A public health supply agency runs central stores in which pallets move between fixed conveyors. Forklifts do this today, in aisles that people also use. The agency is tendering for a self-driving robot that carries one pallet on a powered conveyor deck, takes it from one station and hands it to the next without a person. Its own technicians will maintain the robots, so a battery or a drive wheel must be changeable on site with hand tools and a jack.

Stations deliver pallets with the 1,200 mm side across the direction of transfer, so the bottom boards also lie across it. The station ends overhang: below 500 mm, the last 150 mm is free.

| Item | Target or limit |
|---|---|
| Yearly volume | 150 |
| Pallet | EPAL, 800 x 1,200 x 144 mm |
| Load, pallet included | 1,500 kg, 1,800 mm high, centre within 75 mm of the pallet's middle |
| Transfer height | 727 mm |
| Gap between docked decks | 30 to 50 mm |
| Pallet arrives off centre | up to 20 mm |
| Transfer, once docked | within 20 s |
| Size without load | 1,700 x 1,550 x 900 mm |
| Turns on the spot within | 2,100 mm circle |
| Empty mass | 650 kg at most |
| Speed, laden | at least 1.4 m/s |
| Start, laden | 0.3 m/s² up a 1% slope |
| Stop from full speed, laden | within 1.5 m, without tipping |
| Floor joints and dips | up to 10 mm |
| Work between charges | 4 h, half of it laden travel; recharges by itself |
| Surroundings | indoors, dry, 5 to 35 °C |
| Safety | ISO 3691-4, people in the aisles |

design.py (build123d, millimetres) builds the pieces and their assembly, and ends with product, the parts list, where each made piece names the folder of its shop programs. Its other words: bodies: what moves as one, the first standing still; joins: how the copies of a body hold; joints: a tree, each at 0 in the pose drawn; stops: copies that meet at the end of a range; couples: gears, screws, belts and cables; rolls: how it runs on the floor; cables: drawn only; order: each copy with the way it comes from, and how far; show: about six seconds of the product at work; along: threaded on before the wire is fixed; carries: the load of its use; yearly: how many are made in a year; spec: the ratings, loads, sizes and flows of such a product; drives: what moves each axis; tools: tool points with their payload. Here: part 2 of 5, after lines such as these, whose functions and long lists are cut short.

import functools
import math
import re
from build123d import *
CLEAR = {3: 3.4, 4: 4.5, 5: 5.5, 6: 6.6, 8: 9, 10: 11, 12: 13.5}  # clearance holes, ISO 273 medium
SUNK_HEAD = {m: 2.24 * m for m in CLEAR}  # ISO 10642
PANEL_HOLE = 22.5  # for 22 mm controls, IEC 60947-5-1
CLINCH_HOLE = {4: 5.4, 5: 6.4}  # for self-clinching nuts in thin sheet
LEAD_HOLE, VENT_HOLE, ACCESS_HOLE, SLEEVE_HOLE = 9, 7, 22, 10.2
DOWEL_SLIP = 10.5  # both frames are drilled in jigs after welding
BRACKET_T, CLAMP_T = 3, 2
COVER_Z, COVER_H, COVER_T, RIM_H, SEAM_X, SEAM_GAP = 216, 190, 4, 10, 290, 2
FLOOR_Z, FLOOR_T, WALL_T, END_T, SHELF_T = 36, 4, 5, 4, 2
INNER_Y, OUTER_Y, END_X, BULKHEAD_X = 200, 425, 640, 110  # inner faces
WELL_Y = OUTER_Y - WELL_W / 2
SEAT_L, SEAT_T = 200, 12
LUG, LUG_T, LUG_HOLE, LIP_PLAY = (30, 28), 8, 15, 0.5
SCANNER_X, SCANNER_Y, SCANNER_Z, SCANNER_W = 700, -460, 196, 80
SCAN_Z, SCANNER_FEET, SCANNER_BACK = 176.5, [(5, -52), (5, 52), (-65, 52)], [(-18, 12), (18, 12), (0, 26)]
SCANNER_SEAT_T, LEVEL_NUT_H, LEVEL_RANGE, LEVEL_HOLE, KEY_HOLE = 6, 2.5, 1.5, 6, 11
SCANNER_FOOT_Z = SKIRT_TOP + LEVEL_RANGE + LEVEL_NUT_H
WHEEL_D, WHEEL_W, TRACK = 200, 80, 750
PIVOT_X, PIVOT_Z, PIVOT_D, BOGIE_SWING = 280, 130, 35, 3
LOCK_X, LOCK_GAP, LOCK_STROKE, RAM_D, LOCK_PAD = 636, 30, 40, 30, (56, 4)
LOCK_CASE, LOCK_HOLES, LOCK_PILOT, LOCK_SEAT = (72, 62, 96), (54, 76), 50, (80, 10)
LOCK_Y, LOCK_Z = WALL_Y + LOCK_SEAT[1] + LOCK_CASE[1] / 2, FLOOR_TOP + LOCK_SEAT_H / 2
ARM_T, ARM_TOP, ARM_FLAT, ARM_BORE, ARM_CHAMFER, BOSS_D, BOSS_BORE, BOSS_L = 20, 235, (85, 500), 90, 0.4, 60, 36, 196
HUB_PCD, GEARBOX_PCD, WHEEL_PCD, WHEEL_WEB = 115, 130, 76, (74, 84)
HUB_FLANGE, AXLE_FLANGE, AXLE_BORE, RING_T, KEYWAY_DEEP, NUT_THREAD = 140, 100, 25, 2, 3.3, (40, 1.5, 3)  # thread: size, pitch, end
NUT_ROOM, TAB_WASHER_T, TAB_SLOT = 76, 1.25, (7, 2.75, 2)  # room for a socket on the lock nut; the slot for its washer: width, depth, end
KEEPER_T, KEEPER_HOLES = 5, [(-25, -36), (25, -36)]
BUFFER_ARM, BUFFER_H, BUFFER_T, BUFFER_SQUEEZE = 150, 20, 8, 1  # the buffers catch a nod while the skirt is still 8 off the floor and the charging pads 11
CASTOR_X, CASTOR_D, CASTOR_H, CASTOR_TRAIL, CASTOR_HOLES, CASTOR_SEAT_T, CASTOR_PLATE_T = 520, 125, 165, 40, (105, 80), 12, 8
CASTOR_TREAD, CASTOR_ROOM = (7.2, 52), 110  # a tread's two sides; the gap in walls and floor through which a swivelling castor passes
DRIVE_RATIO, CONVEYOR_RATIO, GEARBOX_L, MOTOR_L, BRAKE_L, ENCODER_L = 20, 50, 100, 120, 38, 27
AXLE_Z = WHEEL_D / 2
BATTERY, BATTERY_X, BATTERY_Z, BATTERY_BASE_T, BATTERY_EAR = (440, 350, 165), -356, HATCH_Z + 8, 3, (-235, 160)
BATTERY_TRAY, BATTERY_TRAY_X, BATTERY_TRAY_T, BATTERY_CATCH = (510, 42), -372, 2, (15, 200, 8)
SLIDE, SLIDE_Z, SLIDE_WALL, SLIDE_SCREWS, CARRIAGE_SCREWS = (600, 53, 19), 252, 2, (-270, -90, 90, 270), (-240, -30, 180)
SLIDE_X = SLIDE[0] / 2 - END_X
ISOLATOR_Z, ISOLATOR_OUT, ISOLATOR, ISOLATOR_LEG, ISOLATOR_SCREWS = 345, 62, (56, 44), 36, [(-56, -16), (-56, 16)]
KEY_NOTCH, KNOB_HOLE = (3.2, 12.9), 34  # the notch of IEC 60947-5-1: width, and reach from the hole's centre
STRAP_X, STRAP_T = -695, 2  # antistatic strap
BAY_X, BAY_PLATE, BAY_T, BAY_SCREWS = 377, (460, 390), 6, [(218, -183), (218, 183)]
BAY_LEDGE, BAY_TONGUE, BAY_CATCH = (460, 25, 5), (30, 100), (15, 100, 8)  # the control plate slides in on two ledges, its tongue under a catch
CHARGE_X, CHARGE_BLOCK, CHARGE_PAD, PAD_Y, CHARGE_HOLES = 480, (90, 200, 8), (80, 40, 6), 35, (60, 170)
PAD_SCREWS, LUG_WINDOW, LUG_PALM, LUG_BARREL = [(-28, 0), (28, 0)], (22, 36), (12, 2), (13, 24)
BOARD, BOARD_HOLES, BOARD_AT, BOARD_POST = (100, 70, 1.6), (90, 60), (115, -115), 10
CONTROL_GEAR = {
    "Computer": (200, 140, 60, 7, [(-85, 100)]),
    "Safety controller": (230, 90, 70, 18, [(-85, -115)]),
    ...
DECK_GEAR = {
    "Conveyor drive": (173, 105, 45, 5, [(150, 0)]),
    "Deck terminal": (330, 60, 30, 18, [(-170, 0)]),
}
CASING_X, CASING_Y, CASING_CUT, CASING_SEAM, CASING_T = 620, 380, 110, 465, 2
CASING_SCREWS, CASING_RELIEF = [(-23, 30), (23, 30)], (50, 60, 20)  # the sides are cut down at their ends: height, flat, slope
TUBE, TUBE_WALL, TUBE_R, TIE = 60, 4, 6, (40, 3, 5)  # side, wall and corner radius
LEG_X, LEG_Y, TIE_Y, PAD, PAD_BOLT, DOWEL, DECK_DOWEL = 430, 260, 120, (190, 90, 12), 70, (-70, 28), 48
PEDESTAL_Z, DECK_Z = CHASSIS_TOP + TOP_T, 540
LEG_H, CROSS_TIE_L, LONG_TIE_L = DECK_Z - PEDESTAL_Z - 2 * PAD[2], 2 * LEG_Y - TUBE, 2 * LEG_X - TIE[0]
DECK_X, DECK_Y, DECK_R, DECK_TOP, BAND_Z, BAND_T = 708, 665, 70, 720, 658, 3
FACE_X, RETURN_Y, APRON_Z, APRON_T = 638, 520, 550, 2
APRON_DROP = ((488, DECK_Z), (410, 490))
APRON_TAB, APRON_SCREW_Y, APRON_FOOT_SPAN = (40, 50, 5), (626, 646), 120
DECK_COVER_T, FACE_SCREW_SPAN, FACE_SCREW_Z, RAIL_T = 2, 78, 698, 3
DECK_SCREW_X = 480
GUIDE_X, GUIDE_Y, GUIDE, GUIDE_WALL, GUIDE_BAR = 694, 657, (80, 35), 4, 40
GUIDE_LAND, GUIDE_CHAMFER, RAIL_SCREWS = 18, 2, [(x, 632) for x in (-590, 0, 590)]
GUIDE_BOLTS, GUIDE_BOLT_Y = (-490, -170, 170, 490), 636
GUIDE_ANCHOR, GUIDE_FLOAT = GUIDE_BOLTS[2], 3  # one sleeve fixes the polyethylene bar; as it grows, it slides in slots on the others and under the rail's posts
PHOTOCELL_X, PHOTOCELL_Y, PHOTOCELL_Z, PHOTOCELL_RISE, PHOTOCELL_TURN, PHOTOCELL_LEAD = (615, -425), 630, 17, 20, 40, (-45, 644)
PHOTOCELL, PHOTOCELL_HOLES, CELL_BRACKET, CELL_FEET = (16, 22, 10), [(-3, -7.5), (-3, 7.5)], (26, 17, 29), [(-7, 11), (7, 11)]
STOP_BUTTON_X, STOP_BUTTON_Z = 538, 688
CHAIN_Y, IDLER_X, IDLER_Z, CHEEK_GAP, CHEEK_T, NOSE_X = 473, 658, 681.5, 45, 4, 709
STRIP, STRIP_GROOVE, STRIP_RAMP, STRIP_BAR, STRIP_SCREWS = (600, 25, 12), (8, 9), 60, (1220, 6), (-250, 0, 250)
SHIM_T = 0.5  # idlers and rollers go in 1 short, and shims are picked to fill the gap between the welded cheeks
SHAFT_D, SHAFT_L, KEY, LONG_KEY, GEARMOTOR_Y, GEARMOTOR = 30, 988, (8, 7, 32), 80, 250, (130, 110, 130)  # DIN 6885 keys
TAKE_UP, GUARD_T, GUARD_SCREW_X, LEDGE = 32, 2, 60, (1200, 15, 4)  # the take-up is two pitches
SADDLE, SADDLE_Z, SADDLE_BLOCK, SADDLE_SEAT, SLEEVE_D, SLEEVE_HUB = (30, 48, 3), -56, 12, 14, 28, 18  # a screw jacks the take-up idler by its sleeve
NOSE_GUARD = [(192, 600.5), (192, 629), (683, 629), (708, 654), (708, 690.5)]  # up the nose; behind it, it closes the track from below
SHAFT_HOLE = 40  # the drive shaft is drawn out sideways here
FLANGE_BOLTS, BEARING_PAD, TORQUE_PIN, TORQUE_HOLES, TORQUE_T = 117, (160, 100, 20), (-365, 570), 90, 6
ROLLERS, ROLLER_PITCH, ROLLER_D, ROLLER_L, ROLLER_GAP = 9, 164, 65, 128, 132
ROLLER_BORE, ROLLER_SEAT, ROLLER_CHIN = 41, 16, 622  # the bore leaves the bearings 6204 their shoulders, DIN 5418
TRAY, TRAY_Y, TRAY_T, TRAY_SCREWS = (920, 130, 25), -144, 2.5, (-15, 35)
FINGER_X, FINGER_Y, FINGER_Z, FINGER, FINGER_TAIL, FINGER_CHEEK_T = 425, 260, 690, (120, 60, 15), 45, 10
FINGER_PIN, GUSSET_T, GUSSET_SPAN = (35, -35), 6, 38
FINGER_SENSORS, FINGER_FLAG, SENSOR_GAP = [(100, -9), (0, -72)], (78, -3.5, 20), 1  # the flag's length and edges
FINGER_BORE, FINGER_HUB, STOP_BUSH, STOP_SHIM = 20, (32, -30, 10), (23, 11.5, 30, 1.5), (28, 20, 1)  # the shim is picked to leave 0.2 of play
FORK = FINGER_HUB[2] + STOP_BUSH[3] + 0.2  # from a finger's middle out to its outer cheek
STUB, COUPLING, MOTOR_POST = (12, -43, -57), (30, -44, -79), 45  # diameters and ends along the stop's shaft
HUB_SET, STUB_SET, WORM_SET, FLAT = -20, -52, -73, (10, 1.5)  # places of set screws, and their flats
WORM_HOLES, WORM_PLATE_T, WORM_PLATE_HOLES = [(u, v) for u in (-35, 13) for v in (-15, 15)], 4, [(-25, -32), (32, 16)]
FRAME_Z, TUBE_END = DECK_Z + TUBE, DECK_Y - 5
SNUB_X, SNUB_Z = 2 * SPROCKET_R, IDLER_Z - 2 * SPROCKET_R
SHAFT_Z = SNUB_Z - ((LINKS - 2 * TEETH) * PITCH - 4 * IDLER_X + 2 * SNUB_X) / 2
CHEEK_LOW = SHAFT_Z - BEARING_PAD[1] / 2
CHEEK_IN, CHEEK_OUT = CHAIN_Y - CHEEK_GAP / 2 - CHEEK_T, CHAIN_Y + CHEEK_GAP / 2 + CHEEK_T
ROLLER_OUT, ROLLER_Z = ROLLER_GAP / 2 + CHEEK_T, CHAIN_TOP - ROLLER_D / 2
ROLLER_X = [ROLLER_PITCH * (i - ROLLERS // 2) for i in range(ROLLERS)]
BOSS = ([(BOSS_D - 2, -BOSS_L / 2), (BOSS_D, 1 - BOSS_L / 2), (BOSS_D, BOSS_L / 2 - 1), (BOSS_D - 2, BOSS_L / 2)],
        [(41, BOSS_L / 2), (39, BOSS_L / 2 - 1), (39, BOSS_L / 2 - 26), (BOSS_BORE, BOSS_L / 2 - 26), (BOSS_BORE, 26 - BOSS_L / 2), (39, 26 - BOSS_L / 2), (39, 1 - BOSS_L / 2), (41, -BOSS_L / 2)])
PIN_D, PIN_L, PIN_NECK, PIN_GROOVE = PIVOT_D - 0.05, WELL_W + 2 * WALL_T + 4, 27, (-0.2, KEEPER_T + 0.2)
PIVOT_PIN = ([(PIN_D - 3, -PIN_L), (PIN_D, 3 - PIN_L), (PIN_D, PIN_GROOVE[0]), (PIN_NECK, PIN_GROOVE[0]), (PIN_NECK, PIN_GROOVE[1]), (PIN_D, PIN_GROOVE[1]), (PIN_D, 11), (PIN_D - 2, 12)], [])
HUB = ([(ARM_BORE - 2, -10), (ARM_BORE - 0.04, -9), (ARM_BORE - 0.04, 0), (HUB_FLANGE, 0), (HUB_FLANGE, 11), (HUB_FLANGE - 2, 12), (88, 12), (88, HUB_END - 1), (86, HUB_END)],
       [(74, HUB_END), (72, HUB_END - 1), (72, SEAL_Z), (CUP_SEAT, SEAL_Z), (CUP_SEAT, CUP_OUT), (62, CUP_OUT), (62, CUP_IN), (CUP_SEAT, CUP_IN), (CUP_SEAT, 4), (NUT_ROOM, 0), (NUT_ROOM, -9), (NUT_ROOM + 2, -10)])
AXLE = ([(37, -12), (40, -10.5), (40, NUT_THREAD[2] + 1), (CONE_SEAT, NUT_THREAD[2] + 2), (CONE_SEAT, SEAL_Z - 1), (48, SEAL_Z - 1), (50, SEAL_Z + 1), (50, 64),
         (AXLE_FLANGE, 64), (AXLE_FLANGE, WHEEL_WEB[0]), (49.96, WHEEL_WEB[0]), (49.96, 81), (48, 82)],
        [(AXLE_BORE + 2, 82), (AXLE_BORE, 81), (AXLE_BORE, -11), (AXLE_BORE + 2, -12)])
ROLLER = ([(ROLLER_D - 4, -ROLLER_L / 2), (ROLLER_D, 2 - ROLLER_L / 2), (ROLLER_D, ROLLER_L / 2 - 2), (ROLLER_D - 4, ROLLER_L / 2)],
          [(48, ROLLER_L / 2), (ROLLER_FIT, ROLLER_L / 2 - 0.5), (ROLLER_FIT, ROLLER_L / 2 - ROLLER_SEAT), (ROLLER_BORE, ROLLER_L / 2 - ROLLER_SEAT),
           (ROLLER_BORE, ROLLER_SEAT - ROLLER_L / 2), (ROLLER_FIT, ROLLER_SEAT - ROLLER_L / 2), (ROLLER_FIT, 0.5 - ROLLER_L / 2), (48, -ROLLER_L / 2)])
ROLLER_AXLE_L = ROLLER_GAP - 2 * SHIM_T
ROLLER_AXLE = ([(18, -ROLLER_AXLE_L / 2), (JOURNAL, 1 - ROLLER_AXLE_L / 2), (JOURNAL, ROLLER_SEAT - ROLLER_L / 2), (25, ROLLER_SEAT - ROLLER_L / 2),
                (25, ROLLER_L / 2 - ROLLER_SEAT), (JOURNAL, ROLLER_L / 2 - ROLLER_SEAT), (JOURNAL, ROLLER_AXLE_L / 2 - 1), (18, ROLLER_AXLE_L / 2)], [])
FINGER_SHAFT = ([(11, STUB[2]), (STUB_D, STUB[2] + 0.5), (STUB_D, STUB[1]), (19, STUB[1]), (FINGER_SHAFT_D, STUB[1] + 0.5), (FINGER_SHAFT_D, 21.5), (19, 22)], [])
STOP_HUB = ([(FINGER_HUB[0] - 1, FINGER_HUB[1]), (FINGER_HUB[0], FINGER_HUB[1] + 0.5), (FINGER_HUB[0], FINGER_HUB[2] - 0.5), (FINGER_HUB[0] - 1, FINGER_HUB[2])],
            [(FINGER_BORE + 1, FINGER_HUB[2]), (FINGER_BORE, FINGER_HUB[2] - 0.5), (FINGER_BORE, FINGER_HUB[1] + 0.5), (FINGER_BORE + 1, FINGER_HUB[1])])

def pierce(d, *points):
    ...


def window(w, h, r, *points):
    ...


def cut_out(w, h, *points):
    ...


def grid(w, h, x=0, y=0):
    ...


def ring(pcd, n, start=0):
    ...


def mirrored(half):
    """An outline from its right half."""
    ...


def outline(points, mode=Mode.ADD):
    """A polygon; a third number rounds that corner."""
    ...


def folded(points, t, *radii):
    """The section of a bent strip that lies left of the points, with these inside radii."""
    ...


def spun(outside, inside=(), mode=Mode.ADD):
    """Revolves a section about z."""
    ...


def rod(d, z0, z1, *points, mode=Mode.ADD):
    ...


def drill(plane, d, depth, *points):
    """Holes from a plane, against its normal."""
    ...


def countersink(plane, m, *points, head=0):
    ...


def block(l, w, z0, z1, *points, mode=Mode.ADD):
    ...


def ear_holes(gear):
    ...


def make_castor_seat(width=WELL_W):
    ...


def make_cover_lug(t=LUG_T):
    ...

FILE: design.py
# ---- bogie and wheel hub

def make_bogie_arm():
    """Its origin is the wheel's axis."""
    seat, nose, top, hub = CASTOR_H + CASTOR_SEAT_T - AXLE_Z, CASTOR_X + 65, ARM_TOP - AXLE_Z, HUB_FLANGE / 2 + 8
    with BuildPart() as arm:
        with BuildSketch():
            outline([(-hub, -hub, 50), (60, -hub, 50), (135, -20, 60), (PIVOT_X + 70, -20, 40), (CASTOR_X - 88, seat, 20), (nose, seat), (nose, seat + 20, 8),
                     (ARM_FLAT[1], top, 20), (ARM_FLAT[0], top, 20), (40, hub, 30), (-hub, hub, 50)])
            window(130, 85, 25, (165, 55))
            outline([(PIVOT_X + 55, 5, 12), (CASTOR_X - 95, top - 32, 8), (PIVOT_X + 55, top - 32, 15)], Mode.SUBTRACT)
            pierce(ARM_BORE, (0, 0))
            pierce(BOSS_D + 0.2, (PIVOT_X, PIVOT_Z - AXLE_Z))
            pierce(8, *ring(HUB_PCD, 6), *ring(GEARBOX_PCD, 4, 45))
        extrude(amount=ARM_T)
        chamfer([e for e in arm.edges().filter_by(GeomType.CIRCLE) if abs(e.radius - ARM_BORE / 2) < 0.01], ARM_CHAMFER)
    return arm.part


def make_pivot_boss():
    with BuildPart() as boss:
        spun(*BOSS)
    return boss.part


def make_castor_pad():
    return make_castor_seat(CASTOR_HOLES[1] + 36)


def make_pivot_pin():
    with BuildPart() as pin:
        spun(*PIVOT_PIN)
    return pin.part


def make_pin_keeper():
    with BuildPart() as keeper:
        with BuildSketch():
            outline(mirrored([(37, -48, 5), (37, -5, 5)]))
            pierce(PIN_NECK + 0.6, (0, 0))
            pierce(CLEAR[5], *KEEPER_HOLES)
        extrude(amount=KEEPER_T)
    return keeper.part


def make_hub_housing():  # seats for two bearings 32008 and a seal 50 x 72 x 8
    with BuildPart() as hub:
        spun(*HUB)
        drill(Plane.XY.offset(12), CLEAR[8], 12, *ring(HUB_PCD, 6))
    return hub.part


def keyway(d, z0, z1, w=KEY[0], deep=KEYWAY_DEEP):
    """DIN 6885 keyway in a bore, toward +x."""
    block(d / 2 + deep, w, z0, z1, ((d / 2 + deep) / 2, 0), mode=Mode.SUBTRACT)


def make_wheel_axle():  # M40 x 1.5 and a slot for a lock nut KM8 and its washer MB8
    with BuildPart() as axle:
        spun(*AXLE)
        keyway(AXLE_BORE, -12, 82)
        with BuildSketch(Plane.YZ.offset(TAB_SLOT[1] - NUT_THREAD[0] / 2)):
            with Locations((0, -12)):
                SlotOverall(2 * (TAB_SLOT[2] + 12), TAB_SLOT[0], rotation=90)
        extrude(amount=-2 * TAB_SLOT[1], mode=Mode.SUBTRACT)
        drill(Plane.XY.offset(WHEEL_WEB[0]), 8, 10, *ring(WHEEL_PCD, 6))
    return axle.part


def make_wheel_ring():
    with BuildPart() as disc:
        with BuildSketch():
            Circle(AXLE_FLANGE / 2)
            pierce(CLEAR[8], *ring(WHEEL_PCD, 6))
        extrude(amount=RING_T)
    return disc.part


# ---- electrics

def make_control_plate():
    x, y, tongue = BAY_PLATE[0] / 2, BAY_PLATE[1] / 2, BAY_TONGUE[1] / 2
    half = [(x, y, 8), (-x, y, 8), (-x, tongue, 5), (-x - BAY_TONGUE[0], tongue, 8)]
    with BuildPart() as plate:
        with BuildSketch():
            outline([*half, *((u, -v, r) for u, v, r in half[::-1])])
            pierce(CLEAR[6], *BAY_SCREWS)
            pierce(4, *ear_holes(CONTROL_GEAR))
            pierce(3, *grid(*BOARD_HOLES, *BOARD_AT))
        extrude(amount=BAY_T)
    return plate.part


def make_light_board():
    with BuildPart() as board:
        with BuildSketch():
            Rectangle(*BOARD[:2])
            pierce(3.2, *grid(*BOARD_HOLES))
        extrude(amount=BOARD[2])
    return board.part


def make_scanner_bracket():
    """Its origin lies under its foot, on the scanner's axis. Only the foot is wide: the upright stays out of the scanned field."""
    back, high, narrow = -SCANNER_W / 2, SCANNER_Z - SCANNER_FOOT_Z, 30
    (front, side), tail, rim, root = SCANNER_FEET[1], SCANNER_FEET[2][0], 9, back + 5
    with BuildPart() as bracket:
        with BuildSketch(Plane.XZ):
            folded([(back - BRACKET_T, high + 34), (back - BRACKET_T, 0), (root, 0)], BRACKET_T, 3)
        extrude(amount=narrow, both=True)
        with BuildSketch():
            outline([(root, -side - rim, 15), (front + rim, -side - rim, 6), (front + rim, side + rim, 6), (tail - rim, side + rim, 6), (tail - rim, side - rim, 6), (root, side - rim, 4)])
            with Locations((front + rim, 0)):  # round the optics
                SlotCenterToCenter(2 * (front + rim), 58, mode=Mode.SUBTRACT)
            pierce(LEVEL_HOLE, *SCANNER_FEET)
        extrude(amount=BRACKET_T)
        drill(Plane.YZ.offset(back), CLEAR[5], BRACKET_T, *[(u, high + v) for u, v in SCANNER_BACK])
    return bracket.part


def make_isolator_bracket():
    """Its origin is the switch's axis, on its outer face."""
    half, leg = ISOLATOR[0] / 2, -ISOLATOR_LEG - BRACKET_T
    with BuildPart() as bracket:
        with BuildSketch(Plane.XZ):
            folded([(half, 0), (leg, 0), (leg, BRACKET_T - ISOLATOR_OUT), (ISOLATOR_SCREWS[0][0] - 9, BRACKET_T - ISOLATOR_OUT)], BRACKET_T, 3)
        extrude(amount=half, both=True)
        with BuildSketch():
            Circle(PANEL_HOLE / 2)
            Rectangle(*KEY_NOTCH, align=(Align.CENTER, Align.MIN))
        extrude(amount=-BRACKET_T, mode=Mode.SUBTRACT)
        drill(Plane.XY.offset(BRACKET_T - ISOLATOR_OUT), CLEAR[4], BRACKET_T, *ISOLATOR_SCREWS)
    return bracket.part


BATTERY_SCREWS = [(BATTERY_X + BATTERY_EAR[0], s * BATTERY_EAR[1]) for s in (1, -1)]


def make_battery_tray():
    half, high = INNER_Y - SLIDE[2], SLIDE_Z - BATTERY_Z + BATTERY_TRAY_T
    with BuildPart() as tray:
        with BuildSketch(Plane.YZ):
            folded([(-half, BATTERY_TRAY[1]), (-half, 0), (half, 0), (half, BATTERY_TRAY[1])], BATTERY_TRAY_T, 2)
        extrude(amount=BATTERY_TRAY[0] / 2, both=True)
        with BuildSketch():
            RectangleRounded(380, 280, 30)
        extrude(amount=BATTERY_TRAY_T, mode=Mode.SUBTRACT)
        drill(Plane.XY.offset(BATTERY_TRAY_T), CLINCH_HOLE[5], BATTERY_TRAY_T, *[(x - BATTERY_TRAY_X, y) for x, y in BATTERY_SCREWS])
        drill(Plane.XZ.offset(half), CLEAR[5], 2 * half, *[(SLIDE_X + u - BATTERY_TRAY_X, high) for u in CARRIAGE_SCREWS])
    return tray.part


def make_charging_block():
    with BuildPart() as insulator:
        with BuildSketch():
            RectangleRounded(*CHARGE_BLOCK[:2], 8)
            pierce(CLEAR[6], *grid(*CHARGE_HOLES), *[(x, s * PAD_Y) for x, _ in PAD_SCREWS for s in (1, -1)])
            window(*LUG_WINDOW, 4, (0, PAD_Y), (0, -PAD_Y))  # the cables' lugs are bolted straight on to the copper
        extrude(amount=CHARGE_BLOCK[2])
    return insulator.part


def make_charging_pad():
    with BuildPart() as pad:
        with BuildSketch():
            RectangleRounded(*CHARGE_PAD[:2], 6)
            pierce(CLEAR[6], *PAD_SCREWS, (0, 0))
        extrude(amount=CHARGE_PAD[2])
        countersink(Plane.XY.offset(CHARGE_PAD[2]), 6, *PAD_SCREWS, (0, 0))
    return pad.part


# ---- pedestal

def square_tube(length, side=TUBE, wall=TUBE_WALL, r=TUBE_R):
    with BuildPart() as tube:
        with BuildSketch():
            RectangleRounded(side, side, r)
            RectangleRounded(side - 2 * wall, side - 2 * wall, r - wall, mode=Mode.SUBTRACT)
        extrude(amount=length / 2, both=True)
        drill(Plane.XZ.offset(side / 2), VENT_HOLE, wall, (0, 0))  # vent for welding
    return tube.part


def make_pedestal_leg():
    return square_tube(LEG_H)


def make_cross_tie():
    return square_tube(CROSS_TIE_L, *TIE)


def make_long_tie():
    return square_tube(LONG_TIE_L, *TIE)


def make_pedestal_foot():
    with BuildPart() as foot:
        with BuildSketch():
            RectangleRounded(*PAD[:2], 10)
            pierce(CLEAR[12], (-PAD_BOLT, 0), (PAD_BOLT, 0))
            pierce(DOWEL_SLIP, DOWEL)
        extrude(amount=PAD[2])
    return foot.part


def make_pedestal_head():
    with BuildPart() as head:
        with BuildSketch():
            RectangleRounded(*PAD[:2], 10)
            pierce(12, (-PAD_BOLT, 0), (PAD_BOLT, 0))
            pierce(10, (DECK_DOWEL, 0))
        extrude(amount=PAD[2])
    return head.part


def make_casing_bracket():
    """Its origin is the foot of the casing's seam, on the inside."""
    with BuildPart() as bracket:
        with BuildSketch(Plane.YZ):
            folded([(LEG_Y + TUBE / 2 + 5 - CASING_Y + CASING_T, PAD[2]), (0, PAD[2]), (0, CASING_RELIEF[0] - 2)], BRACKET_T, 3)
        extrude(amount=35, both=True)
        drill(Plane.XZ.offset(BRACKET_T), CLINCH_HOLE[5], BRACKET_T, *CASING_SCREWS)
    return bracket.part


CASING_H = DECK_Z - PEDESTAL_Z - 1


def make_casing_end():
    half = [(CASING_SEAM + SEAM_GAP / 2, -CASING_Y), (CASING_X - CASING_CUT, -CASING_Y), (CASING_X, CASING_CUT - CASING_Y)]
    with BuildPart() as casing:
        with BuildSketch():
            folded([*half, *((x, -y) for x, y in half[::-1])], CASING_T, 3)
        extrude(amount=CASING_H)
        drill(Plane.XZ.offset(CASING_Y), CLEAR[6], 2 * CASING_Y, *[(CASING_SEAM + u, v) for u, v in CASING_SCREWS if u > 0])
    return casing.part


def make_casing_side():
    half, (low, flat, slope) = CASING_SEAM - SEAM_GAP / 2, CASING_RELIEF
    with BuildPart() as casing:
        with BuildSketch():
            outline(mirrored([(half, 0, 2), (half, low, 2), (half - flat, low, 10), (half - flat - (CASING_H - low) / math.tan(math.radians(slope)), CASING_H, 10)]))
            window(60, 60, 12, (0, SHAFT_Z - PEDESTAL_Z + 6))  # the conveyor's shaft passes here
            pierce(CLEAR[6], *[(s * (CASING_SEAM + u), v) for u, v in CASING_SCREWS if u < 0 for s in (1, -1)])
        extrude(amount=CASING_T)
    return casing.part


# ---- deck frame

HEAD_BOLTS = [s * LEG_Y + u * PAD_BOLT for s in (1, -1) for u in (-1, 1)]
DECK_DOWELS = [(s * LEG_X, s * (LEG_Y + DECK_DOWEL)) for s in (1, -1)]


def make_cross_tube():
    with BuildPart() as tube:
        with BuildSketch(Plane.XZ):
            RectangleRounded(TUBE, TUBE, TUBE_R)
            RectangleRounded(TUBE - 2 * TUBE_WALL, TUBE - 2 * TUBE_WALL, TUBE_R - TUBE_WALL, mode=Mode.SUBTRACT)
        extrude(amount=TUBE_END, both=True)
        top, under = Plane.XY.offset(TUBE / 2), Plane.XY.offset(TUBE_WALL - TUBE / 2)
        drill(top, ACCESS_HOLE, TUBE_WALL, *[(0, y) for y in HEAD_BOLTS])  # the bolts' heads pass here
        drill(top, 4, TUBE_WALL, *[(0, TRAY_Y + y) for y in TRAY_SCREWS])
        drill(under, CLEAR[12], TUBE_WALL, *[(0, y) for y in HEAD_BOLTS])
        drill(under, DOWEL_SLIP, TUBE_WALL, *[(0, y) for _, y in DECK_DOWELS])
        drill(under, 4, TUBE_WALL, *[(0, s * y) for y in APRON_SCREW_Y for s in (1, -1)])
    return tube.part


def shaft_slot(z):
    """Open downward, so that the drive shaft is lifted in with its sprockets on."""
    with Locations((0, z - 50)):
        SlotCenterToCenter(100, SHAFT_D + 6, rotation=90, mode=Mode.SUBTRACT)


BELLY = [(100, CHEEK_LOW), (160, FRAME_Z)]  # round the drive sprocket


def make_chain_cheek(slotted=True):
    with BuildPart() as cheek:
        with BuildSketch():
            outline(mirrored([(*BELLY[0], 10), (*BELLY[1], 20), (NOSE_X - 28, FRAME_Z, 20), (NOSE_X, BAND_Z - 6, 10), (NOSE_X, DECK_TOP - 26, 10), (NOSE_X - 28, DECK_TOP, 30)]))
            if slotted:
                shaft_slot(SHAFT_Z)
            else:
                pierce(SHAFT_HOLE, (0, SHAFT_Z))
            pierce(10.3, (-IDLER_X, IDLER_Z), (IDLER_X, IDLER_Z), (-SNUB_X, SNUB_Z))
            with Locations((SNUB_X, SNUB_Z + TAKE_UP / 2)):  # this idler is raised to take up slack
                SlotCenterToCenter(TAKE_UP + 4, 10.3, rotation=90, mode=Mode.SUBTRACT)
        extrude(amount=CHEEK_T)
    return cheek.part


def make_outer_cheek():
    return make_chain_cheek(slotted=False)


def make_chain_guard():  # closes the belly against fingers
    """Its origin lies under the middle of the bearing pad."""
    (low_x, low), (high_x, high) = BELLY
    half = [(high_x + 40, high - 1), (high_x + 1, high - 1), (low_x + 1, low)]
    with BuildPart() as guard:
        with BuildSketch(Plane.XZ.offset(BEARING_PAD[2] / 2)):
            folded(mirrored(half), GUARD_T, 18, 10, 10, 18)
        extrude(amount=CHEEK_IN - BEARING_PAD[2] - CHEEK_OUT)
        drill(Plane.XY.offset(low), CLEAR[5], GUARD_T, (-GUARD_SCREW_X, 0), (GUARD_SCREW_X, 0))
    return guard.part


LEDGE_Y, LEDGE_HOLES = CHEEK_IN - LEDGE[1] / 2, (-DECK_SCREW_X, 0, DECK_SCREW_X)
DECK_COVER_SCREWS = [*((x, s * LEDGE_Y) for s in (1, -1) for x in LEDGE_HOLES), *grid(2 * DECK_SCREW_X, 2 * (ROLLER_OUT + LUG_HOLE))]


def make_cover_ledge():
    with BuildPart() as ledge:
        with BuildSketch():
            Rectangle(*LEDGE[:2])
            pierce(5, *[(x, 0) for x in LEDGE_HOLES])
        extrude(amount=LEDGE[2])
    return ledge.part


def make_deck_lug():
    return make_cover_lug(LEDGE[2])


STRIP_HOLES = [s * STRIP[0] / 2 + u for s in (1, -1) for u in STRIP_SCREWS]


def make_chain_bar():
    with BuildPart() as bar:
        block(STRIP_BAR[0], CHEEK_GAP, 0, STRIP_BAR[1])
        drill(Plane.XY.offset(STRIP_BAR[1]), 4, STRIP_BAR[1], *[(x, 0) for x in STRIP_HOLES])
    return bar.part


def make_wear_strip():
    """Its outer end is a ramp that leads the rollers on."""
    half, ramp = STRIP[0] / 2, STRIP[2] / 2 * math.tan(math.radians(STRIP_RAMP))
    with BuildPart() as strip:
        with BuildSketch(Plane.XZ):
            outline([(-half, 0), (half + ramp, 0), (half - ramp, STRIP[2]), (-half, STRIP[2])])
        extrude(amount=STRIP[1] / 2, both=True)
        block(2 * STRIP[0], STRIP_GROOVE[0], STRIP[2] - STRIP_GROOVE[1], STRIP[2], mode=Mode.SUBTRACT)
        drill(Plane.XY.offset(STRIP[2]), CLEAR[4], STRIP[2], *[(x, 0) for x in STRIP_SCREWS])
    return strip.part


SADDLE_W = CHEEK_GAP - 2 * (SHIM_T + SADDLE[2])  # between its two plates


def make_saddle_plate():
    """Its origin is the take-up idler's axis."""
    with BuildPart() as plate:
        with BuildSketch():
            with Locations((0, SADDLE_Z + SADDLE[1] / 2)):
                Rectangle(*SADDLE[:2])
            pierce(SLEEVE_D, (0, 0))
        extrude(amount=SADDLE[2])
    return plate.part


def make_saddle_block():
    """The jack screw's tip stands in its countersink."""
    with BuildPart() as seat:
        with BuildSketch():
            Rectangle(SADDLE[0], SADDLE_W)
            pierce(CLEAR[5], (0, 0))
        extrude(amount=-SADDLE_BLOCK)
        countersink(Plane.XY, 5, (0, 0), head=SADDLE_SEAT)
    return seat.part


def make_jack_bar():
    with BuildPart() as bar:
        with BuildSketch():
            Rectangle(SADDLE[0], CHEEK_GAP)
            pierce(10, (0, 0))
        extrude(amount=SADDLE_BLOCK)
    return bar.part


def plain_plate(l, w, t):
    with BuildPart() as plate:
        with BuildSketch():
            Rectangle(l, w)
        extrude(amount=t)
    return plate.part


def make_nose_guard():
    with BuildPart() as guard:
        with BuildSketch(Plane.XZ):
            folded(NOSE_GUARD, GUARD_T, 2)
        extrude(amount=CHEEK_GAP / 2, both=True)
    return guard.part


def make_roller_guard():
    return plain_plate(36, ROLLER_GAP, RAIL_T)

def make_side_rib():
    return plain_plate(TUBE_END - CHEEK_OUT, DECK_TOP - BAND_T - FRAME_Z, CHEEK_T)


def make_bearing_pad():
    with BuildPart() as pad:
        with BuildSketch():
            RectangleRounded(*BEARING_PAD[:2], 10)
            shaft_slot(0)
            pierce(14, (-FLANGE_BOLTS / 2, 0), (FLANGE_BOLTS / 2, 0))
        extrude(amount=BEARING_PAD[2])
        drill(Plane.XZ.offset(BEARING_PAD[1] / 2), 5, 12, *[(s * GUARD_SCREW_X, BEARING_PAD[2] / 2) for s in (1, -1)])
    return pad.part


def make_roller_cheek():
    nose, top = ROLLER_X[-1] + ROLLER_D / 2 + 2, DECK_TOP - DECK_COVER_T
    with BuildPart() as cheek:
        with BuildSketch():
            outline(mirrored([(LEG_X + 60, FRAME_Z), (LEG_X + 120, ROLLER_CHIN), (nose - 12, ROLLER_CHIN, 8), (nose, ROLLER_Z, 20), (nose - 14, top, 20)]))
            pierce(CLEAR[8], *[(x, ROLLER_Z) for x in ROLLER_X])
            window(110, 44, 15, *[(x + ROLLER_PITCH / 2, FRAME_Z + 42) for x in ROLLER_X[2:-3]])  # cable ways
        extrude(amount=CHEEK_T)
    return cheek.part


END_RAIL_L, END_RAIL_Y = CHEEK_IN - ROLLER_OUT, (CHEEK_IN + ROLLER_OUT) / 2


def make_end_rail():
    """Its origin is the middle of its outer face, at floor height."""
    low, top = APRON_Z + APRON_T, DECK_TOP - DECK_COVER_T
    with BuildPart() as rail:
        with BuildSketch(Plane.XZ):
            folded([(-32, low), (0, low), (0, top), (-32, top)], RAIL_T, 3)
        extrude(amount=END_RAIL_L / 2, both=True)
        drill(Plane.YZ, CLINCH_HOLE[5], RAIL_T, (-FACE_SCREW_SPAN, FACE_SCREW_Z), (FACE_SCREW_SPAN, FACE_SCREW_Z))
        drill(Plane.XY.offset(low + RAIL_T), CLINCH_HOLE[5], RAIL_T, (-19, -APRON_FOOT_SPAN), (-19, APRON_FOOT_SPAN))
    return rail.part


GUIDE_HOLES = [(x, GUIDE_BOLT_Y) for x in GUIDE_BOLTS]
GUIDE_SLOTS = [(x, y) for x, y in GUIDE_HOLES if x != GUIDE_ANCHOR]
LEAD_HOLES = [(x + PHOTOCELL_LEAD[0], PHOTOCELL_LEAD[1]) for x in PHOTOCELL_X]


def make_side_top():
    with BuildPart() as top:
        with BuildSketch():
            outline(mirrored([(DECK_X - BAND_T, CHEEK_OUT), (DECK_X - BAND_T, DECK_Y - BAND_T, DECK_R - BAND_T)]))
            pierce(CLEAR[6], *GUIDE_HOLES)
            pierce(LEAD_HOLE, *LEAD_HOLES)
        extrude(amount=BAND_T)
    return top.part


def make_side_band():
    with BuildPart() as band:
        with BuildSketch(Plane.XY.offset(BAND_Z)):
            folded([(DECK_X, CHEEK_OUT), (DECK_X, DECK_Y), (-DECK_X, DECK_Y), (-DECK_X, CHEEK_OUT)], BAND_T, DECK_R - BAND_T)
        extrude(amount=DECK_TOP - BAND_Z)
        drill(Plane.XZ.offset(BAND_T - DECK_Y), PANEL_HOLE, BAND_T, (-STOP_BUTTON_X, STOP_BUTTON_Z), (STOP_BUTTON_X, STOP_BUTTON_Z))
    return band.part


def make_side_apron():
    x, y, low = DECK_X + 1, DECK_Y + 1, APRON_DROP[1][1]
    with BuildPart() as apron:
        with BuildSketch(Plane.XY.offset(low)):
            half = [(FACE_X + 2, RETURN_Y), (x, RETURN_Y), (x, y)]
            folded(mirrored(half), APRON_T, 2, DECK_R, DECK_R, 2)
        extrude(amount=BAND_Z - low)
        with BuildSketch(Plane.XZ):
            for s in (1, -1):
                outline([(s * APRON_DROP[1][0], low), (s * APRON_DROP[1][0], low - 10), (s * (x + 10), low - 10), (s * (x + 10), DECK_Z), (s * APRON_DROP[0][0], DECK_Z, 30)])
        extrude(amount=-y, mode=Mode.SUBTRACT)
    return apron.part


APRON_INSIDE = DECK_Y + 1 - APRON_T


def make_apron_tab():
    with BuildPart() as tab:
        with BuildSketch():
            outline(mirrored([(APRON_TAB[0] / 2, -APRON_TAB[1], 5), (APRON_TAB[0] / 2, 0)]))
            pierce(CLEAR[5], *[(0, y - APRON_INSIDE) for y in APRON_SCREW_Y])
        extrude(amount=APRON_TAB[2])
    return tab.part


RAIL_X = FACE_X - DECK_COVER_T
APRON_FEET = [s * END_RAIL_Y + u * APRON_FOOT_SPAN for s in (1, -1) for u in (1, -1)]
FACE_SCREWS = [s * END_RAIL_Y + u * FACE_SCREW_SPAN for s in (1, -1) for u in (1, -1)]


def make_end_apron():
    with BuildPart() as apron:
        with BuildSketch(Plane.XZ):
            folded([(RAIL_X - 32, APRON_Z), (FACE_X, APRON_Z), (FACE_X, BAND_Z + 3)], APRON_T, 2)
        extrude(amount=RETURN_Y - 1, both=True)
        with BuildSketch(Plane.YZ.offset(FACE_X)):
            with Locations((0, ROLLER_CHIN + 49)):
                RectangleRounded(2 * ROLLER_OUT + 2, 100, 1)
            with Locations((CHAIN_Y, FRAME_Z + 49), (-CHAIN_Y, FRAME_Z + 49)):
                RectangleRounded(CHEEK_OUT - CHEEK_IN + 2, 100, 1)
        extrude(amount=-APRON_T, mode=Mode.SUBTRACT)
        drill(Plane.XY.offset(APRON_Z + APRON_T), CLEAR[5], APRON_T, *[(RAIL_X - 19, y) for y in APRON_FEET])
    return apron.part


def make_deck_cover():
    with BuildPart() as cover:
        with BuildSketch(Plane.XZ):
            folded([(FACE_X, BAND_Z + 4), (FACE_X, DECK_TOP), (-FACE_X, DECK_TOP), (-FACE_X, BAND_Z + 4)], DECK_COVER_T, 2)
        extrude(amount=CHEEK_IN - 0.5, both=True)
        with BuildSketch(Plane.XY.offset(DECK_TOP)):
            with Locations(*[(x, 0) for x in ROLLER_X[1:-1]]):
                RectangleRounded(56, ROLLER_GAP + 2, 3)
            with Locations((FACE_X, 0), (-FACE_X, 0)):
                RectangleRounded(32, 2 * ROLLER_OUT + 2, 3)
            with Locations(*[(s * (FINGER_X + FINGER[2] / 2), s * (FINGER_Y + (FINGER[0] - FINGER_TAIL) / 2)) for s in (1, -1)]):  # pallet stops
                RectangleRounded(FINGER[2] + 4, FINGER[0] + FINGER_TAIL + 12, 3)
        extrude(amount=BAND_Z - DECK_TOP, mode=Mode.SUBTRACT)
        drill(Plane.YZ.offset(FACE_X), CLEAR[5], 2 * FACE_X, *[(y, FACE_SCREW_Z) for y in FACE_SCREWS])
        drill(Plane.XY.offset(DECK_TOP), CLEAR[6], DECK_COVER_T, *DECK_COVER_SCREWS)
    return cover.part


def make_guide_rail():
    """Its origin is the middle of its back."""
    with BuildPart() as rail:
        with BuildSketch(Plane.YZ):
            Rectangle(*GUIDE, align=(Align.CENTER, Align.MIN))
            with Locations((0, GUIDE_WALL)):
                Rectangle(GUIDE[0] - 2 * GUIDE_WALL, GUIDE[1], align=(Align.CENTER, Align.MIN), mode=Mode.SUBTRACT)
        extrude(amount=GUIDE_X, both=True)
        with BuildSketch(Plane.XZ):  # square, blunt ends; only the flanges' corners are cut back behind the guide bar's lead-in
            outline(mirrored([(GUIDE_X - GUIDE_CHAMFER, 0), (GUIDE_X, GUIDE_CHAMFER), (GUIDE_X, GUIDE_LAND),
                              (GUIDE_X - (GUIDE[1] - GUIDE_LAND) * math.tan(math.radians(GUIDE_MITRE)), GUIDE[1])]))
        extrude(amount=GUIDE[0], both=True, mode=Mode.INTERSECT)
        flange = Plane((0, GUIDE_WALL - GUIDE[0] / 2, GUIDE_Y), (1, 0, 0), (0, 1, 0))
        drill(flange, CLEAR[6], GUIDE_WALL, *GUIDE_HOLES)
        drill(flange, LEAD_HOLE, GUIDE_WALL, *LEAD_HOLES)
        drill(flange.offset(GUIDE[0] - GUIDE_WALL), CLEAR[6], GUIDE_WALL, *RAIL_SCREWS)
    return rail.part


def make_rail_cap():
    return plain_plate(GUIDE[0] - 2 * GUIDE_WALL, GUIDE_LAND - GUIDE_WALL, GUIDE_WALL)


GUIDE_BAR_Y, GUIDE_BAR_L, GUIDE_MITRE = GUIDE_Y - GUIDE_WALL - 1 - GUIDE_BAR / 2, 2 * GUIDE_X - 84, 60
CELL_FRAMES = [Pos(x, PHOTOCELL_Y) * Rot(0, 0, PHOTOCELL_TURN - 90) for x in PHOTOCELL_X]
CELL_SCREWS = [(p.X, p.Y) for p in [(frame * Pos(*foot)).position for frame in CELL_FRAMES for foot in CELL_FEET]]
CELL_PLANE = Plane(Pos(0, 0, PHOTOCELL_Z) * Plane.XZ.location * Rot(0, 0, PHOTOCELL_RISE))


def make_guide_bar():
    lead_in = GUIDE_BAR / 2 * math.tan(math.radians(GUIDE_MITRE))
    with BuildPart() as bar:
        with BuildSketch():
            outline(mirrored([(GUIDE_BAR_L / 2 - lead_in, -GUIDE_BAR / 2), (GUIDE_BAR_L / 2 + lead_in, GUIDE_BAR / 2)]))
        extrude(amount=GUIDE_BAR / 2, both=True)
        top = Plane((0, -GUIDE_BAR_Y, GUIDE_BAR / 2))
        drill(top, SLEEVE_HOLE, GUIDE_BAR, (GUIDE_ANCHOR, GUIDE_BOLT_Y))
        with BuildSketch(top):
            with Locations(*GUIDE_SLOTS):
                SlotCenterToCenter(2 * GUIDE_FLOAT, SLEEVE_HOLE)
        extrude(amount=-GUIDE_BAR, mode=Mode.SUBTRACT)
        drill(top, LEAD_HOLE, GUIDE_BAR, *LEAD_HOLES)
        drill(top, 4, 16, *CELL_SCREWS)
    return bar.part


def make_photocell_bracket():
    """The beam runs over its x axis."""
    wide, foot, high = CELL_BRACKET
    with BuildPart() as bracket:
        with BuildSketch(Plane.YZ):
            folded([(0, high), (0, 0), (foot, 0)], CLAMP_T, 2)
        extrude(amount=wide / 2, both=True)
        drill(Plane.XY.offset(CLAMP_T), CLEAR[4], CLAMP_T, *CELL_FEET)
        drill(CELL_PLANE, 3, CLAMP_T, *PHOTOCELL_HOLES)
    return bracket.part


# ---- conveyor drive, rollers and pallet stops

KEYWAYS, KEY_DEEP, SHAFT_CHAMFER = {KEY[2]: (CHAIN_Y, -CHAIN_Y), LONG_KEY: (GEARMOTOR_Y,)}, 4, 1  # places by length


def make_drive_shaft():
    with BuildPart() as shaft:
        Cylinder(SHAFT_D / 2, SHAFT_L, rotation=(0, 90, 0))
        chamfer(shaft.edges().filter_by(GeomType.CIRCLE), SHAFT_CHAMFER)
        with BuildSketch(Plane.XY.offset(SHAFT_D / 2)):
            for length, places in KEYWAYS.items():
                with Locations(*[(y, 0) for y in places]):
                    SlotOverall(length, KEY[0])
        extrude(amount=-KEY_DEEP, mode=Mode.SUBTRACT)
    return shaft.part


def make_torque_arm():
    x, z, side = TORQUE_PIN[0], TORQUE_PIN[1] - SHAFT_Z, TORQUE_HOLES / 2 + 15
    with BuildPart() as arm:
        with BuildSketch():
            outline([(side, -side, 12), (side, side, 12), (-side, side, 12), (x - 18, z + 18, 12), (x - 18, z - 18, 12), (-side, -side, 12)])
            pierce(56, (0, 0))
            pierce(CLEAR[8], *grid(TORQUE_HOLES, TORQUE_HOLES))
            pierce(CLEAR[10], (x, z))
        extrude(amount=TORQUE_T)
    return arm.part


def make_torque_lug():
    root = TUBE / 2 - LEG_X - TORQUE_PIN[0]
    with BuildPart() as lug:
        with BuildSketch():
            outline([(root, -20), (18, -20, 10), (18, 20, 10), (root, 20)])
            pierce(10, (0, 0))
        extrude(amount=SEAT_T)
    return lug.part


def make_roller():  # seats for two bearings 6204
    with BuildPart() as roller:
        spun(*ROLLER)
    return roller.part


ROLLER_TAP = 16


def make_roller_axle():
    with BuildPart() as axle:
        spun(*ROLLER_AXLE)
        for s in (1, -1):
            rod(8, s * ROLLER_AXLE_L / 2, s * (ROLLER_AXLE_L / 2 - ROLLER_TAP), mode=Mode.SUBTRACT)
    return axle.part


def make_deck_tray():
    with BuildPart() as tray:
        with BuildSketch(Plane.YZ):
            folded([(-TRAY[1] / 2, TRAY[2]), (-TRAY[1] / 2, 0), (TRAY[1] / 2, 0), (TRAY[1] / 2, TRAY[2])], TRAY_T, 2.5)
        extrude(amount=TRAY[0] / 2, both=True)
        drill(Plane.XY.offset(TRAY_T), CLEAR[5], TRAY_T, *[(s * LEG_X, y) for s in (1, -1) for y in TRAY_SCREWS])
        drill(Plane.XY.offset(TRAY_T), CLINCH_HOLE[4], TRAY_T, *ear_holes(DECK_GEAR))
        drill(Plane.XY.offset(TRAY_T), ACCESS_HOLE, TRAY_T, *[(s * LEG_X, PAD_BOLT - LEG_Y - TRAY_Y) for s in (1, -1)])  # two deck screws are reached here
    return tray.part


def make_stop_cheek():
    u, v = FINGER_SENSORS[0]
    with BuildPart() as cheek:
        with BuildSketch():
            outline([(-46, FRAME_Z - FINGER_Z), (50, FRAME_Z - FINGER_Z), (50, -40, 20), (u + 12, v - 12, 8), (u + 12, v + 12, 8), (50, 25, 20), (-46, 25, 8)])
            pierce(STOP_BUSH[0], (0, 0))
            pierce(10, FINGER_PIN)
            pierce(8, *FINGER_SENSORS)
        extrude(amount=FINGER_CHEEK_T)
    return cheek.part


def make_motor_cheek():  # welded to the cross tube's inner side
    low = DECK_Z + TUBE_R - FINGER_Z
    with BuildPart() as cheek:
        with BuildSketch():
            outline([(-25, low, 5), (25, low, 5), (25, -40, 20), (42, 0, 20), (42, 25, 8), (-36, 25, 8), (-36, -45, 20), (-25, -70, 20)])
            pierce(STOP_BUSH[0], (0, 0))
            pierce(6, *WORM_PLATE_HOLES)
        extrude(amount=FINGER_CHEEK_T)
    return cheek.part


def make_stop_gusset():  # leads the pallet's push from the outer cheek into the cross tube's side
    cheek, tube, low, top = FINGER_X + FINGER[2] / 2 + FORK + FINGER_CHEEK_T, LEG_X + TUBE / 2, DECK_Z + TUBE_R, FINGER_Z + 15
    with BuildPart() as gusset:
        with BuildSketch():
            outline([(cheek, FRAME_Z), (tube, FRAME_Z, 3), (tube, low), (tube + 15, low, 5), (tube + 30, FRAME_Z, 20), (cheek + 10, top, 5), (cheek, top)])
        extrude(amount=GUSSET_T)
    return gusset.part


def make_motor_plate():
    with BuildPart() as plate:
        with BuildSketch():
            outline([(-45, -43, 5), (-10, -43, 5), (43, -10, 5), (43, 26, 5), (-45, 26, 5)])
            pierce(14, (0, 0))
            pierce(CLEAR[4], *WORM_HOLES)
            pierce(CLEAR[6], *WORM_PLATE_HOLES)
        extrude(amount=WORM_PLATE_T)
        countersink(Plane.XY.offset(WORM_PLATE_T), 4, *WORM_HOLES)
    return plate.part


def make_stop_finger():
    half, (flag, low, high) = FINGER[1] / 2, FINGER_FLAG
    with BuildPart() as finger:
        with BuildSketch():
            outline([(-FINGER_TAIL, -half, 4), (FINGER_TAIL + 10, -half), (FINGER[0], -5, 10), (FINGER[0], half, 6), (-FINGER_TAIL, half, 4),
                     (-FINGER_TAIL, high, 4), (-flag, high, 4), (-flag, low, 1), (-FINGER_TAIL, low, 4)])
            pierce(FINGER_HUB[0] + 0.2, (0, 0))
        extrude(amount=FINGER[2] / 2, both=True)
    return finger.part


def make_stop_hub():  # welded into the finger; it spreads the pallet's push over two bushes 54 apart
    with BuildPart() as hub:
        spun(*STOP_HUB)
        drill(Plane.XZ, 6, FINGER_HUB[0], (0, HUB_SET))
    return hub.part


FLATS = [(HUB_SET, FINGER_BORE / 2 - FLAT[1]), (STUB_SET - 1, STUB[0] / 2 - FLAT[1])]  # places along the shaft, and heights over its axis


def make_stop_shaft():
    with BuildPart() as shaft:
        spun(*FINGER_SHAFT)
        for z, y in FLATS:
            block(FINGER_BORE, 2 * FLAT[1], z - FLAT[0] / 2, z + FLAT[0] / 2, (0, y + FLAT[1]), mode=Mode.SUBTRACT)
    return shaft.part


# ---- standard parts and bought units

KEY_AF = {3: 2.5, 4: 3, 5: 4, 6: 5, 8: 6, 10: 8, 12: 10, 14: 12}
CAP_HEAD = {3: 5.5, 4: 7, 5: 8.5, 6: 10, 8: 13, 10: 16, 12: 18, 14: 21}
BUTTON_HEAD = {5: (9.5, 3), 6: (10.5, 4), 8: (14, 5), 10: (17.5, 6)}
NUT = {5: (8, LEVEL_NUT_H), 6: (10, 5.2), 8: (13, 4), 10: (16, 8.4)}  # M5 and M8 are thin nuts
THREAD_PITCH = {3: 0.5, 4: 0.7, 5: 0.8, 6: 1, 8: 1.25, 10: 1.5, 12: 1.75, 14: 2}


def hexagon(af, z0, z1, mode=Mode.ADD):
    with BuildSketch(Plane.XY.offset(z0)) as six:
        RegularPolygon(af / 2, 6, major_radius=False)
    extrude(six.sketch, z1 - z0, mode=mode)


@functools.cache
def make_screw(size):
    """ISO 4762 cap, ISO 7380 button, ISO 10642 countersunk and ISO 4026 set screws."""
    kind, thread = size.split()
    d, length = map(int, thread[1:].split("x"))
    shank = [(d - 1, -length), (d, 0.5 - length)]
    with BuildPart() as screw:
        if kind == "ISO4762":
            spun([*shank, (d, 0), (CAP_HEAD[d], 0), (CAP_HEAD[d], 0.9 * d), (CAP_HEAD[d] - 0.2 * d, d)])
            hexagon(KEY_AF[d], 0.45 * d, d, Mode.SUBTRACT)
        elif kind == "ISO7380":
            head, key = BUTTON_HEAD[d]
            spun([*shank, (d, 0), (head, 0), (head, 0.08 * d), (0.85 * head, 0.3 * d), (1.25 * key, 0.55 * d)])
            hexagon(key, 0.15 * d, d, Mode.SUBTRACT)
        elif kind == "ISO10642":
            spun([*shank, (d, -0.62 * d), (SUNK_HEAD[d], 0)])
            hexagon(0.63 * d, -0.45 * d, 0, Mode.SUBTRACT)
        else:
            spun([*shank, (d, 0)])
            hexagon(d / 2, -0.5 * d, 0, Mode.SUBTRACT)
    return screw.part


def make_nut(d, insert=0, high=0):
    high = high or NUT[d][1]
    with BuildPart() as nut:
        hexagon(NUT[d][0], 0, high)
        if insert:
            rod(0.9 * NUT[d][0], high, high + insert)
        rod(d, 0, 2 * d, mode=Mode.SUBTRACT)
    return nut.part


def make_turned(outside, inside=()):
    with BuildPart() as part:
        spun(outside, inside)
    return part.part


def make_sleeve(d, bore, z0, z1):
    return make_turned([(d, z0), (d, z1)], [(bore, z1), (bore, z0)])


def make_dowel(d, length):
    return make_turned([(d - 2, 0), (d, 1), (d, length - 1), (d - 2, length)])


def make_clinch_nut(m=5):
    shank, body = CLINCH_HOLE[m], {4: 7.9, 5: 8.7}[m]
    return make_turned([(shank, -0.9), (shank, 0), (body, 0), (body, 2)], [(m, 2), (m, -0.9)])


def make_washer(d, bore, t):
    return make_sleeve(d, bore, 0, t)


def make_cable_lug():
    (wide, t), (out, high) = LUG_PALM, LUG_BARREL
    with BuildPart() as lug:
        with BuildSketch():
            with Locations((out / 2 - 1, 0)):
                SlotOverall(out + wide - 2, wide)
            pierce(6.4, (0, 0))
        extrude(amount=t)
        rod(7.5, t, high, (out, 0))
        rod(5.5, high - 11, high, (out, 0), mode=Mode.SUBTRACT)
    return lug.part


def make_strap():
    drop = STRAP_T - FLOOR_Z
    with BuildPart() as strap:
        with BuildSketch(Plane.XZ):
            folded([(15, 0), (-20, 0), (-45, drop), (-60, drop)], STRAP_T, 6)
        extrude(amount=12.5, both=True)
        drill(Plane.XY, CLEAR[5], STRAP_T, (0, 0))
    return strap.part


def make_standoff(d, af, high, stud):
    """Without a stud, it is tapped at both ends."""
    with BuildPart() as post:
        hexagon(af, 0, high)
        if stud:
            rod(d, -stud, 0)
        else:
            rod(d, 0, 2 * d, mode=Mode.SUBTRACT)
        rod(d, high - 2 * d, high, mode=Mode.SUBTRACT)
    return post.part


def make_bush(bore, seat, length, flange, wall, tight=0.04):
    """It is larger by tight than the seat it is pressed into."""
    d = seat + tight
    return make_turned([(d - 0.6, wall - length), (d, wall - length + 0.8), (d, 0), (flange, 0), (flange, wall)], [(bore, wall), (bore, wall - length)])


def make_bearing_cup():
    return make_turned([(66, 0), (68, 1), (68, 14.5)], [(63.6, 14.5), (56.4, 0)])


def make_bearing_cone():
    return make_turned([(46, 0), (46, 2), (57.3, 2), (63.5, 14.5), (63.5, 16), (52, 16), (52, 19)], [(42, 19), (40, 18), (40, 0)])


def make_hub_seal():
    return make_turned([(72.1, 0), (72.1, 8)], [(68, 8), (68, 2), (55, 2), (55, 6.5), (52, 6.5), (50, 5), (52, 3), (52, 0)])


def make_lock_nut():
    with BuildPart() as nut:
        spun([(50, 0), (58, 2), (58, 9)], [(40, 9), (40, 0)])
        with PolarLocations(29, 4):
            Box(5, 6, 20, mode=Mode.SUBTRACT)
    return nut.part


def make_tab_washer():
    """Its inner tab lies in the axle's slot, and one outer tab is bent into the nut."""
    with BuildPart() as washer:
        with BuildSketch():
            Circle(25)
            with PolarLocations(27.5, 13):
                Rectangle(7, 5)
            cut_out(6, 6, (31.25, 0))
            pierce(40.2, (0, 0))
            with Locations((-19.5, 0)):
                Rectangle(4, 6)
        extrude(amount=TAB_WASHER_T)
        block(TAB_WASHER_T, 5, 0, 6, (28.25 - TAB_WASHER_T / 2, 0))
    return washer.part


LOCK_MOTOR, RAM_HEAD = (44, 120), (34, 28, 38)  # the motor's diameter and reach; the width and the ends of the ram's square head


def make_lock_case():
    """It is bolted on by either side, and each has a pilot."""
    long, wide, high = LOCK_CASE
    with BuildPart() as case:
        with BuildSketch(Plane.XZ):
            RectangleRounded(long, high, 8)
            pierce(CLEAR[8], *grid(*LOCK_HOLES))
        extrude(amount=wide / 2, both=True)
        Cylinder(LOCK_PILOT / 2, wide + 8, rotation=(90, 0, 0))
        with BuildSketch(Plane.YZ):
            Circle(LOCK_MOTOR[0] / 2)
        extrude(amount=-LOCK_MOTOR[1])
        rod(RAM_D + 0.1, -high / 2, RAM_HEAD[2], mode=Mode.SUBTRACT)
        block(RAM_HEAD[0] + 0.1, RAM_HEAD[0] + 0.1, RAM_HEAD[1] - LOCK_STROKE, RAM_HEAD[2], mode=Mode.SUBTRACT)
    return case.part


def make_lock_ram():
    d, sole = LOCK_PAD[0], LOCK_GAP + LOCK_PAD[1] - LOCK_Z
    with BuildPart() as ram:
        spun([(d, sole), (d, sole + 5), (RAM_D, sole + 8), (RAM_D, RAM_HEAD[1])])
        block(RAM_HEAD[0], *RAM_HEAD)
    return ram.part


def make_lock_pad():
    (d, t), low = LOCK_PAD, LOCK_GAP - LOCK_Z
    return make_turned([(d - 2, low), (d, low + 1), (d, low + t)])


def make_buffer():
    return make_turned([(8, -10), (8, 0), (40, 0), (40, BUFFER_H - 1), (39.6, BUFFER_H)])


WHEEL_IN = TRACK / 2 - WHEEL_W / 2 - WELL_Y - ARM_T / 2


def make_wheel_centre():
    with BuildPart() as centre:
        spun([(165, WHEEL_IN), (165, WHEEL_IN + WHEEL_W)],
             [(150, WHEEL_IN + WHEEL_W), (146, WHEEL_WEB[1]), (50, WHEEL_WEB[1]), (50, WHEEL_WEB[0] + 1), (52, WHEEL_WEB[0]), (146, WHEEL_WEB[0], 6), (150, WHEEL_IN)])
        drill(Plane.XY.offset(WHEEL_WEB[1]), CLEAR[8], 10, *ring(WHEEL_PCD, 6))
    return centre.part


def make_tyre():
    z0, z1 = WHEEL_IN, WHEEL_IN + WHEEL_W
    return make_turned([(WHEEL_D - 8, z0), (WHEEL_D, z0 + 4), (WHEEL_D, z1 - 4), (WHEEL_D - 8, z1)], [(165, z1), (165, z0)])


def make_planetary_housing():
    with BuildPart() as housing:
        spun([(108, -GEARBOX_L), (108, 10 - GEARBOX_L), (104, 10 - GEARBOX_L), (104, 0), (ARM_BORE - 0.04, 0), (ARM_BORE - 0.04, 3), (ARM_BORE - 2, 4)],
             [(25.1, 4), (25.1, -20), (93, -20), (93, -40), (84, -40), (84, 8 - GEARBOX_L), (19.2, 8 - GEARBOX_L), (19.2, -GEARBOX_L)])
        with BuildSketch():
            RectangleRounded(115, 115, 10)
            pierce(CLEAR[8], *ring(GEARBOX_PCD, 4, 45))
            pierce(90, (0, 0))
        extrude(amount=-12)
    return housing.part


def make_planet_carrier():
    with BuildPart() as carrier:
        spun([(80, -58), (80, -39.9), (92, -39.9), (92, -20.1), (25, -20.1), (25, 54), (23, 55)])
        rod(31, -86, -58, *ring(51, 3))
        block(7, KEY[0], 14, 50, (12, 0))
    return carrier.part


PLUG_R, PLUG_W = (60, 57, 35), 28  # angled sockets on stator, brake and encoder


def make_motor_stator():
    with BuildPart() as stator:
        spun([(104, -MOTOR_L), (108, 2 - MOTOR_L), (108, 18 - MOTOR_L), (102, 18 - MOTOR_L), (102, -18), (108, -18), (108, 0)],
             [(19.1, 0), (19.1, -12), (60, -12), (60, 12 - MOTOR_L), (19.1, 12 - MOTOR_L), (19.1, -MOTOR_L)])
        block(24, PLUG_W, -MOTOR_L / 2 - 16, -MOTOR_L / 2 + 16, (PLUG_R[0], 0))
    return stator.part


def make_motor_rotor():
    tail = -MOTOR_L - BRAKE_L - ENCODER_L + 6
    return make_turned([(19, tail), (19, -MOTOR_L - 10), (78, -MOTOR_L - 10), (78, -MOTOR_L - 3), (19, -MOTOR_L - 3), (19, 15 - MOTOR_L), (59, 15 - MOTOR_L), (59, -15), (19, -15), (19, 40)])


def make_motor_brake():
    with BuildPart() as brake:
        spun([(99, -BRAKE_L), (103, 2 - BRAKE_L), (103, 0)], [(80, 0), (80, -10.2), (20, -10.2), (20, -BRAKE_L)])
        block(16, PLUG_W, -BRAKE_L / 2 - 8, -BRAKE_L / 2 + 8, (PLUG_R[1], 0))
    return brake.part


def make_motor_encoder():
    with BuildPart() as encoder:
        spun([(54, -ENCODER_L), (58, 2 - ENCODER_L), (58, 0)])
        rod(19.2, 5 - ENCODER_L, 0, mode=Mode.SUBTRACT)
        block(18, PLUG_W, -ENCODER_L / 2 - 8, -ENCODER_L / 2 + 8, (PLUG_R[2], 0))
    return encoder.part


GEARMOTOR_NECK = GEARMOTOR[0] / 2 + 10


def make_bevel_housing():
    half = GEARMOTOR[1] / 2
    with BuildPart() as housing:
        with BuildSketch():
            RectangleRounded(GEARMOTOR[0], GEARMOTOR[2], 10)
        extrude(amount=half, both=True)
        with BuildSketch(Plane.YZ.offset(GEARMOTOR_NECK)):
            Circle(54)
        extrude(amount=-12)
        rod(104, -35, 35, mode=Mode.SUBTRACT)
        rod(45.1, -half, half, mode=Mode.SUBTRACT)
        drill(Plane.YZ.offset(GEARMOTOR_NECK), 19.2, 40, (0, 0))
        rod(8, -half, 18 - half, *grid(TORQUE_HOLES, TORQUE_HOLES), mode=Mode.SUBTRACT)
    return housing.part


def make_hollow_shaft():
    half = GEARMOTOR[1] / 2 + 3
    with BuildPart() as sleeve:
        spun([(45, -half), (45, -34.8), (100, -34.8), (100, -10), (45, -10), (45, half)], [(SHAFT_D, half), (SHAFT_D, -half)])
        keyway(SHAFT_D, -half, half)
    return sleeve.part


def make_castor_plate():
    with BuildPart() as plate:
        with BuildSketch():
            RectangleRounded(CASTOR_HOLES[0] + 30, CASTOR_HOLES[1] + 30, 12)
            pierce(CLEAR[10], *grid(*CASTOR_HOLES))
        extrude(amount=-CASTOR_PLATE_T)
        spun([(50, -28), (50, -24.1), (30, -24.1), (30, -12), (96, -12), (96, -CASTOR_PLATE_T)])  # kingpin and race
    return plate.part


def make_castor_fork():
    axle = CASTOR_D / 2 - CASTOR_H
    with BuildPart() as fork:
        with BuildSketch(Plane.XZ):
            outline([(40, -30), (-48, -30), (-CASTOR_TRAIL - 24, axle - 22, 20), (-CASTOR_TRAIL + 22, axle - 22, 20)])
            pierce(20.1, (-CASTOR_TRAIL, axle))
        extrude(amount=7, both=True)
        spun([(94, -36), (100, -30), (100, -12.1)], [(30.1, -12.1), (30.1, -24), (52, -24), (52, -29), (0, -29), (0, -36)])
    return fork.part


def make_castor_wheels():
    """The treads are crowned to the wheel's own radius, so that they scrub on a narrow patch as the castor swivels under load."""
    inner, outer = CASTOR_TREAD
    edge = math.sqrt(CASTOR_D ** 2 - (outer - inner) ** 2) / 2
    with BuildPart() as wheels:
        with BuildSketch(Plane.XZ) as half:
            with BuildLine():
                Polyline((edge, outer), (48, outer), (46, 46), (20, 46), (18, outer), (0, outer), (0, 0), (10, 0), (10, inner), (edge, inner))
                ThreePointArc((edge, inner), (CASTOR_D / 2, (inner + outer) / 2), (edge, outer))
            make_face()
            fillet(half.vertices().group_by(Axis.X)[-1], 2)
            mirror(about=Plane.XZ)
        revolve(axis=Axis.Z)
    return wheels.part
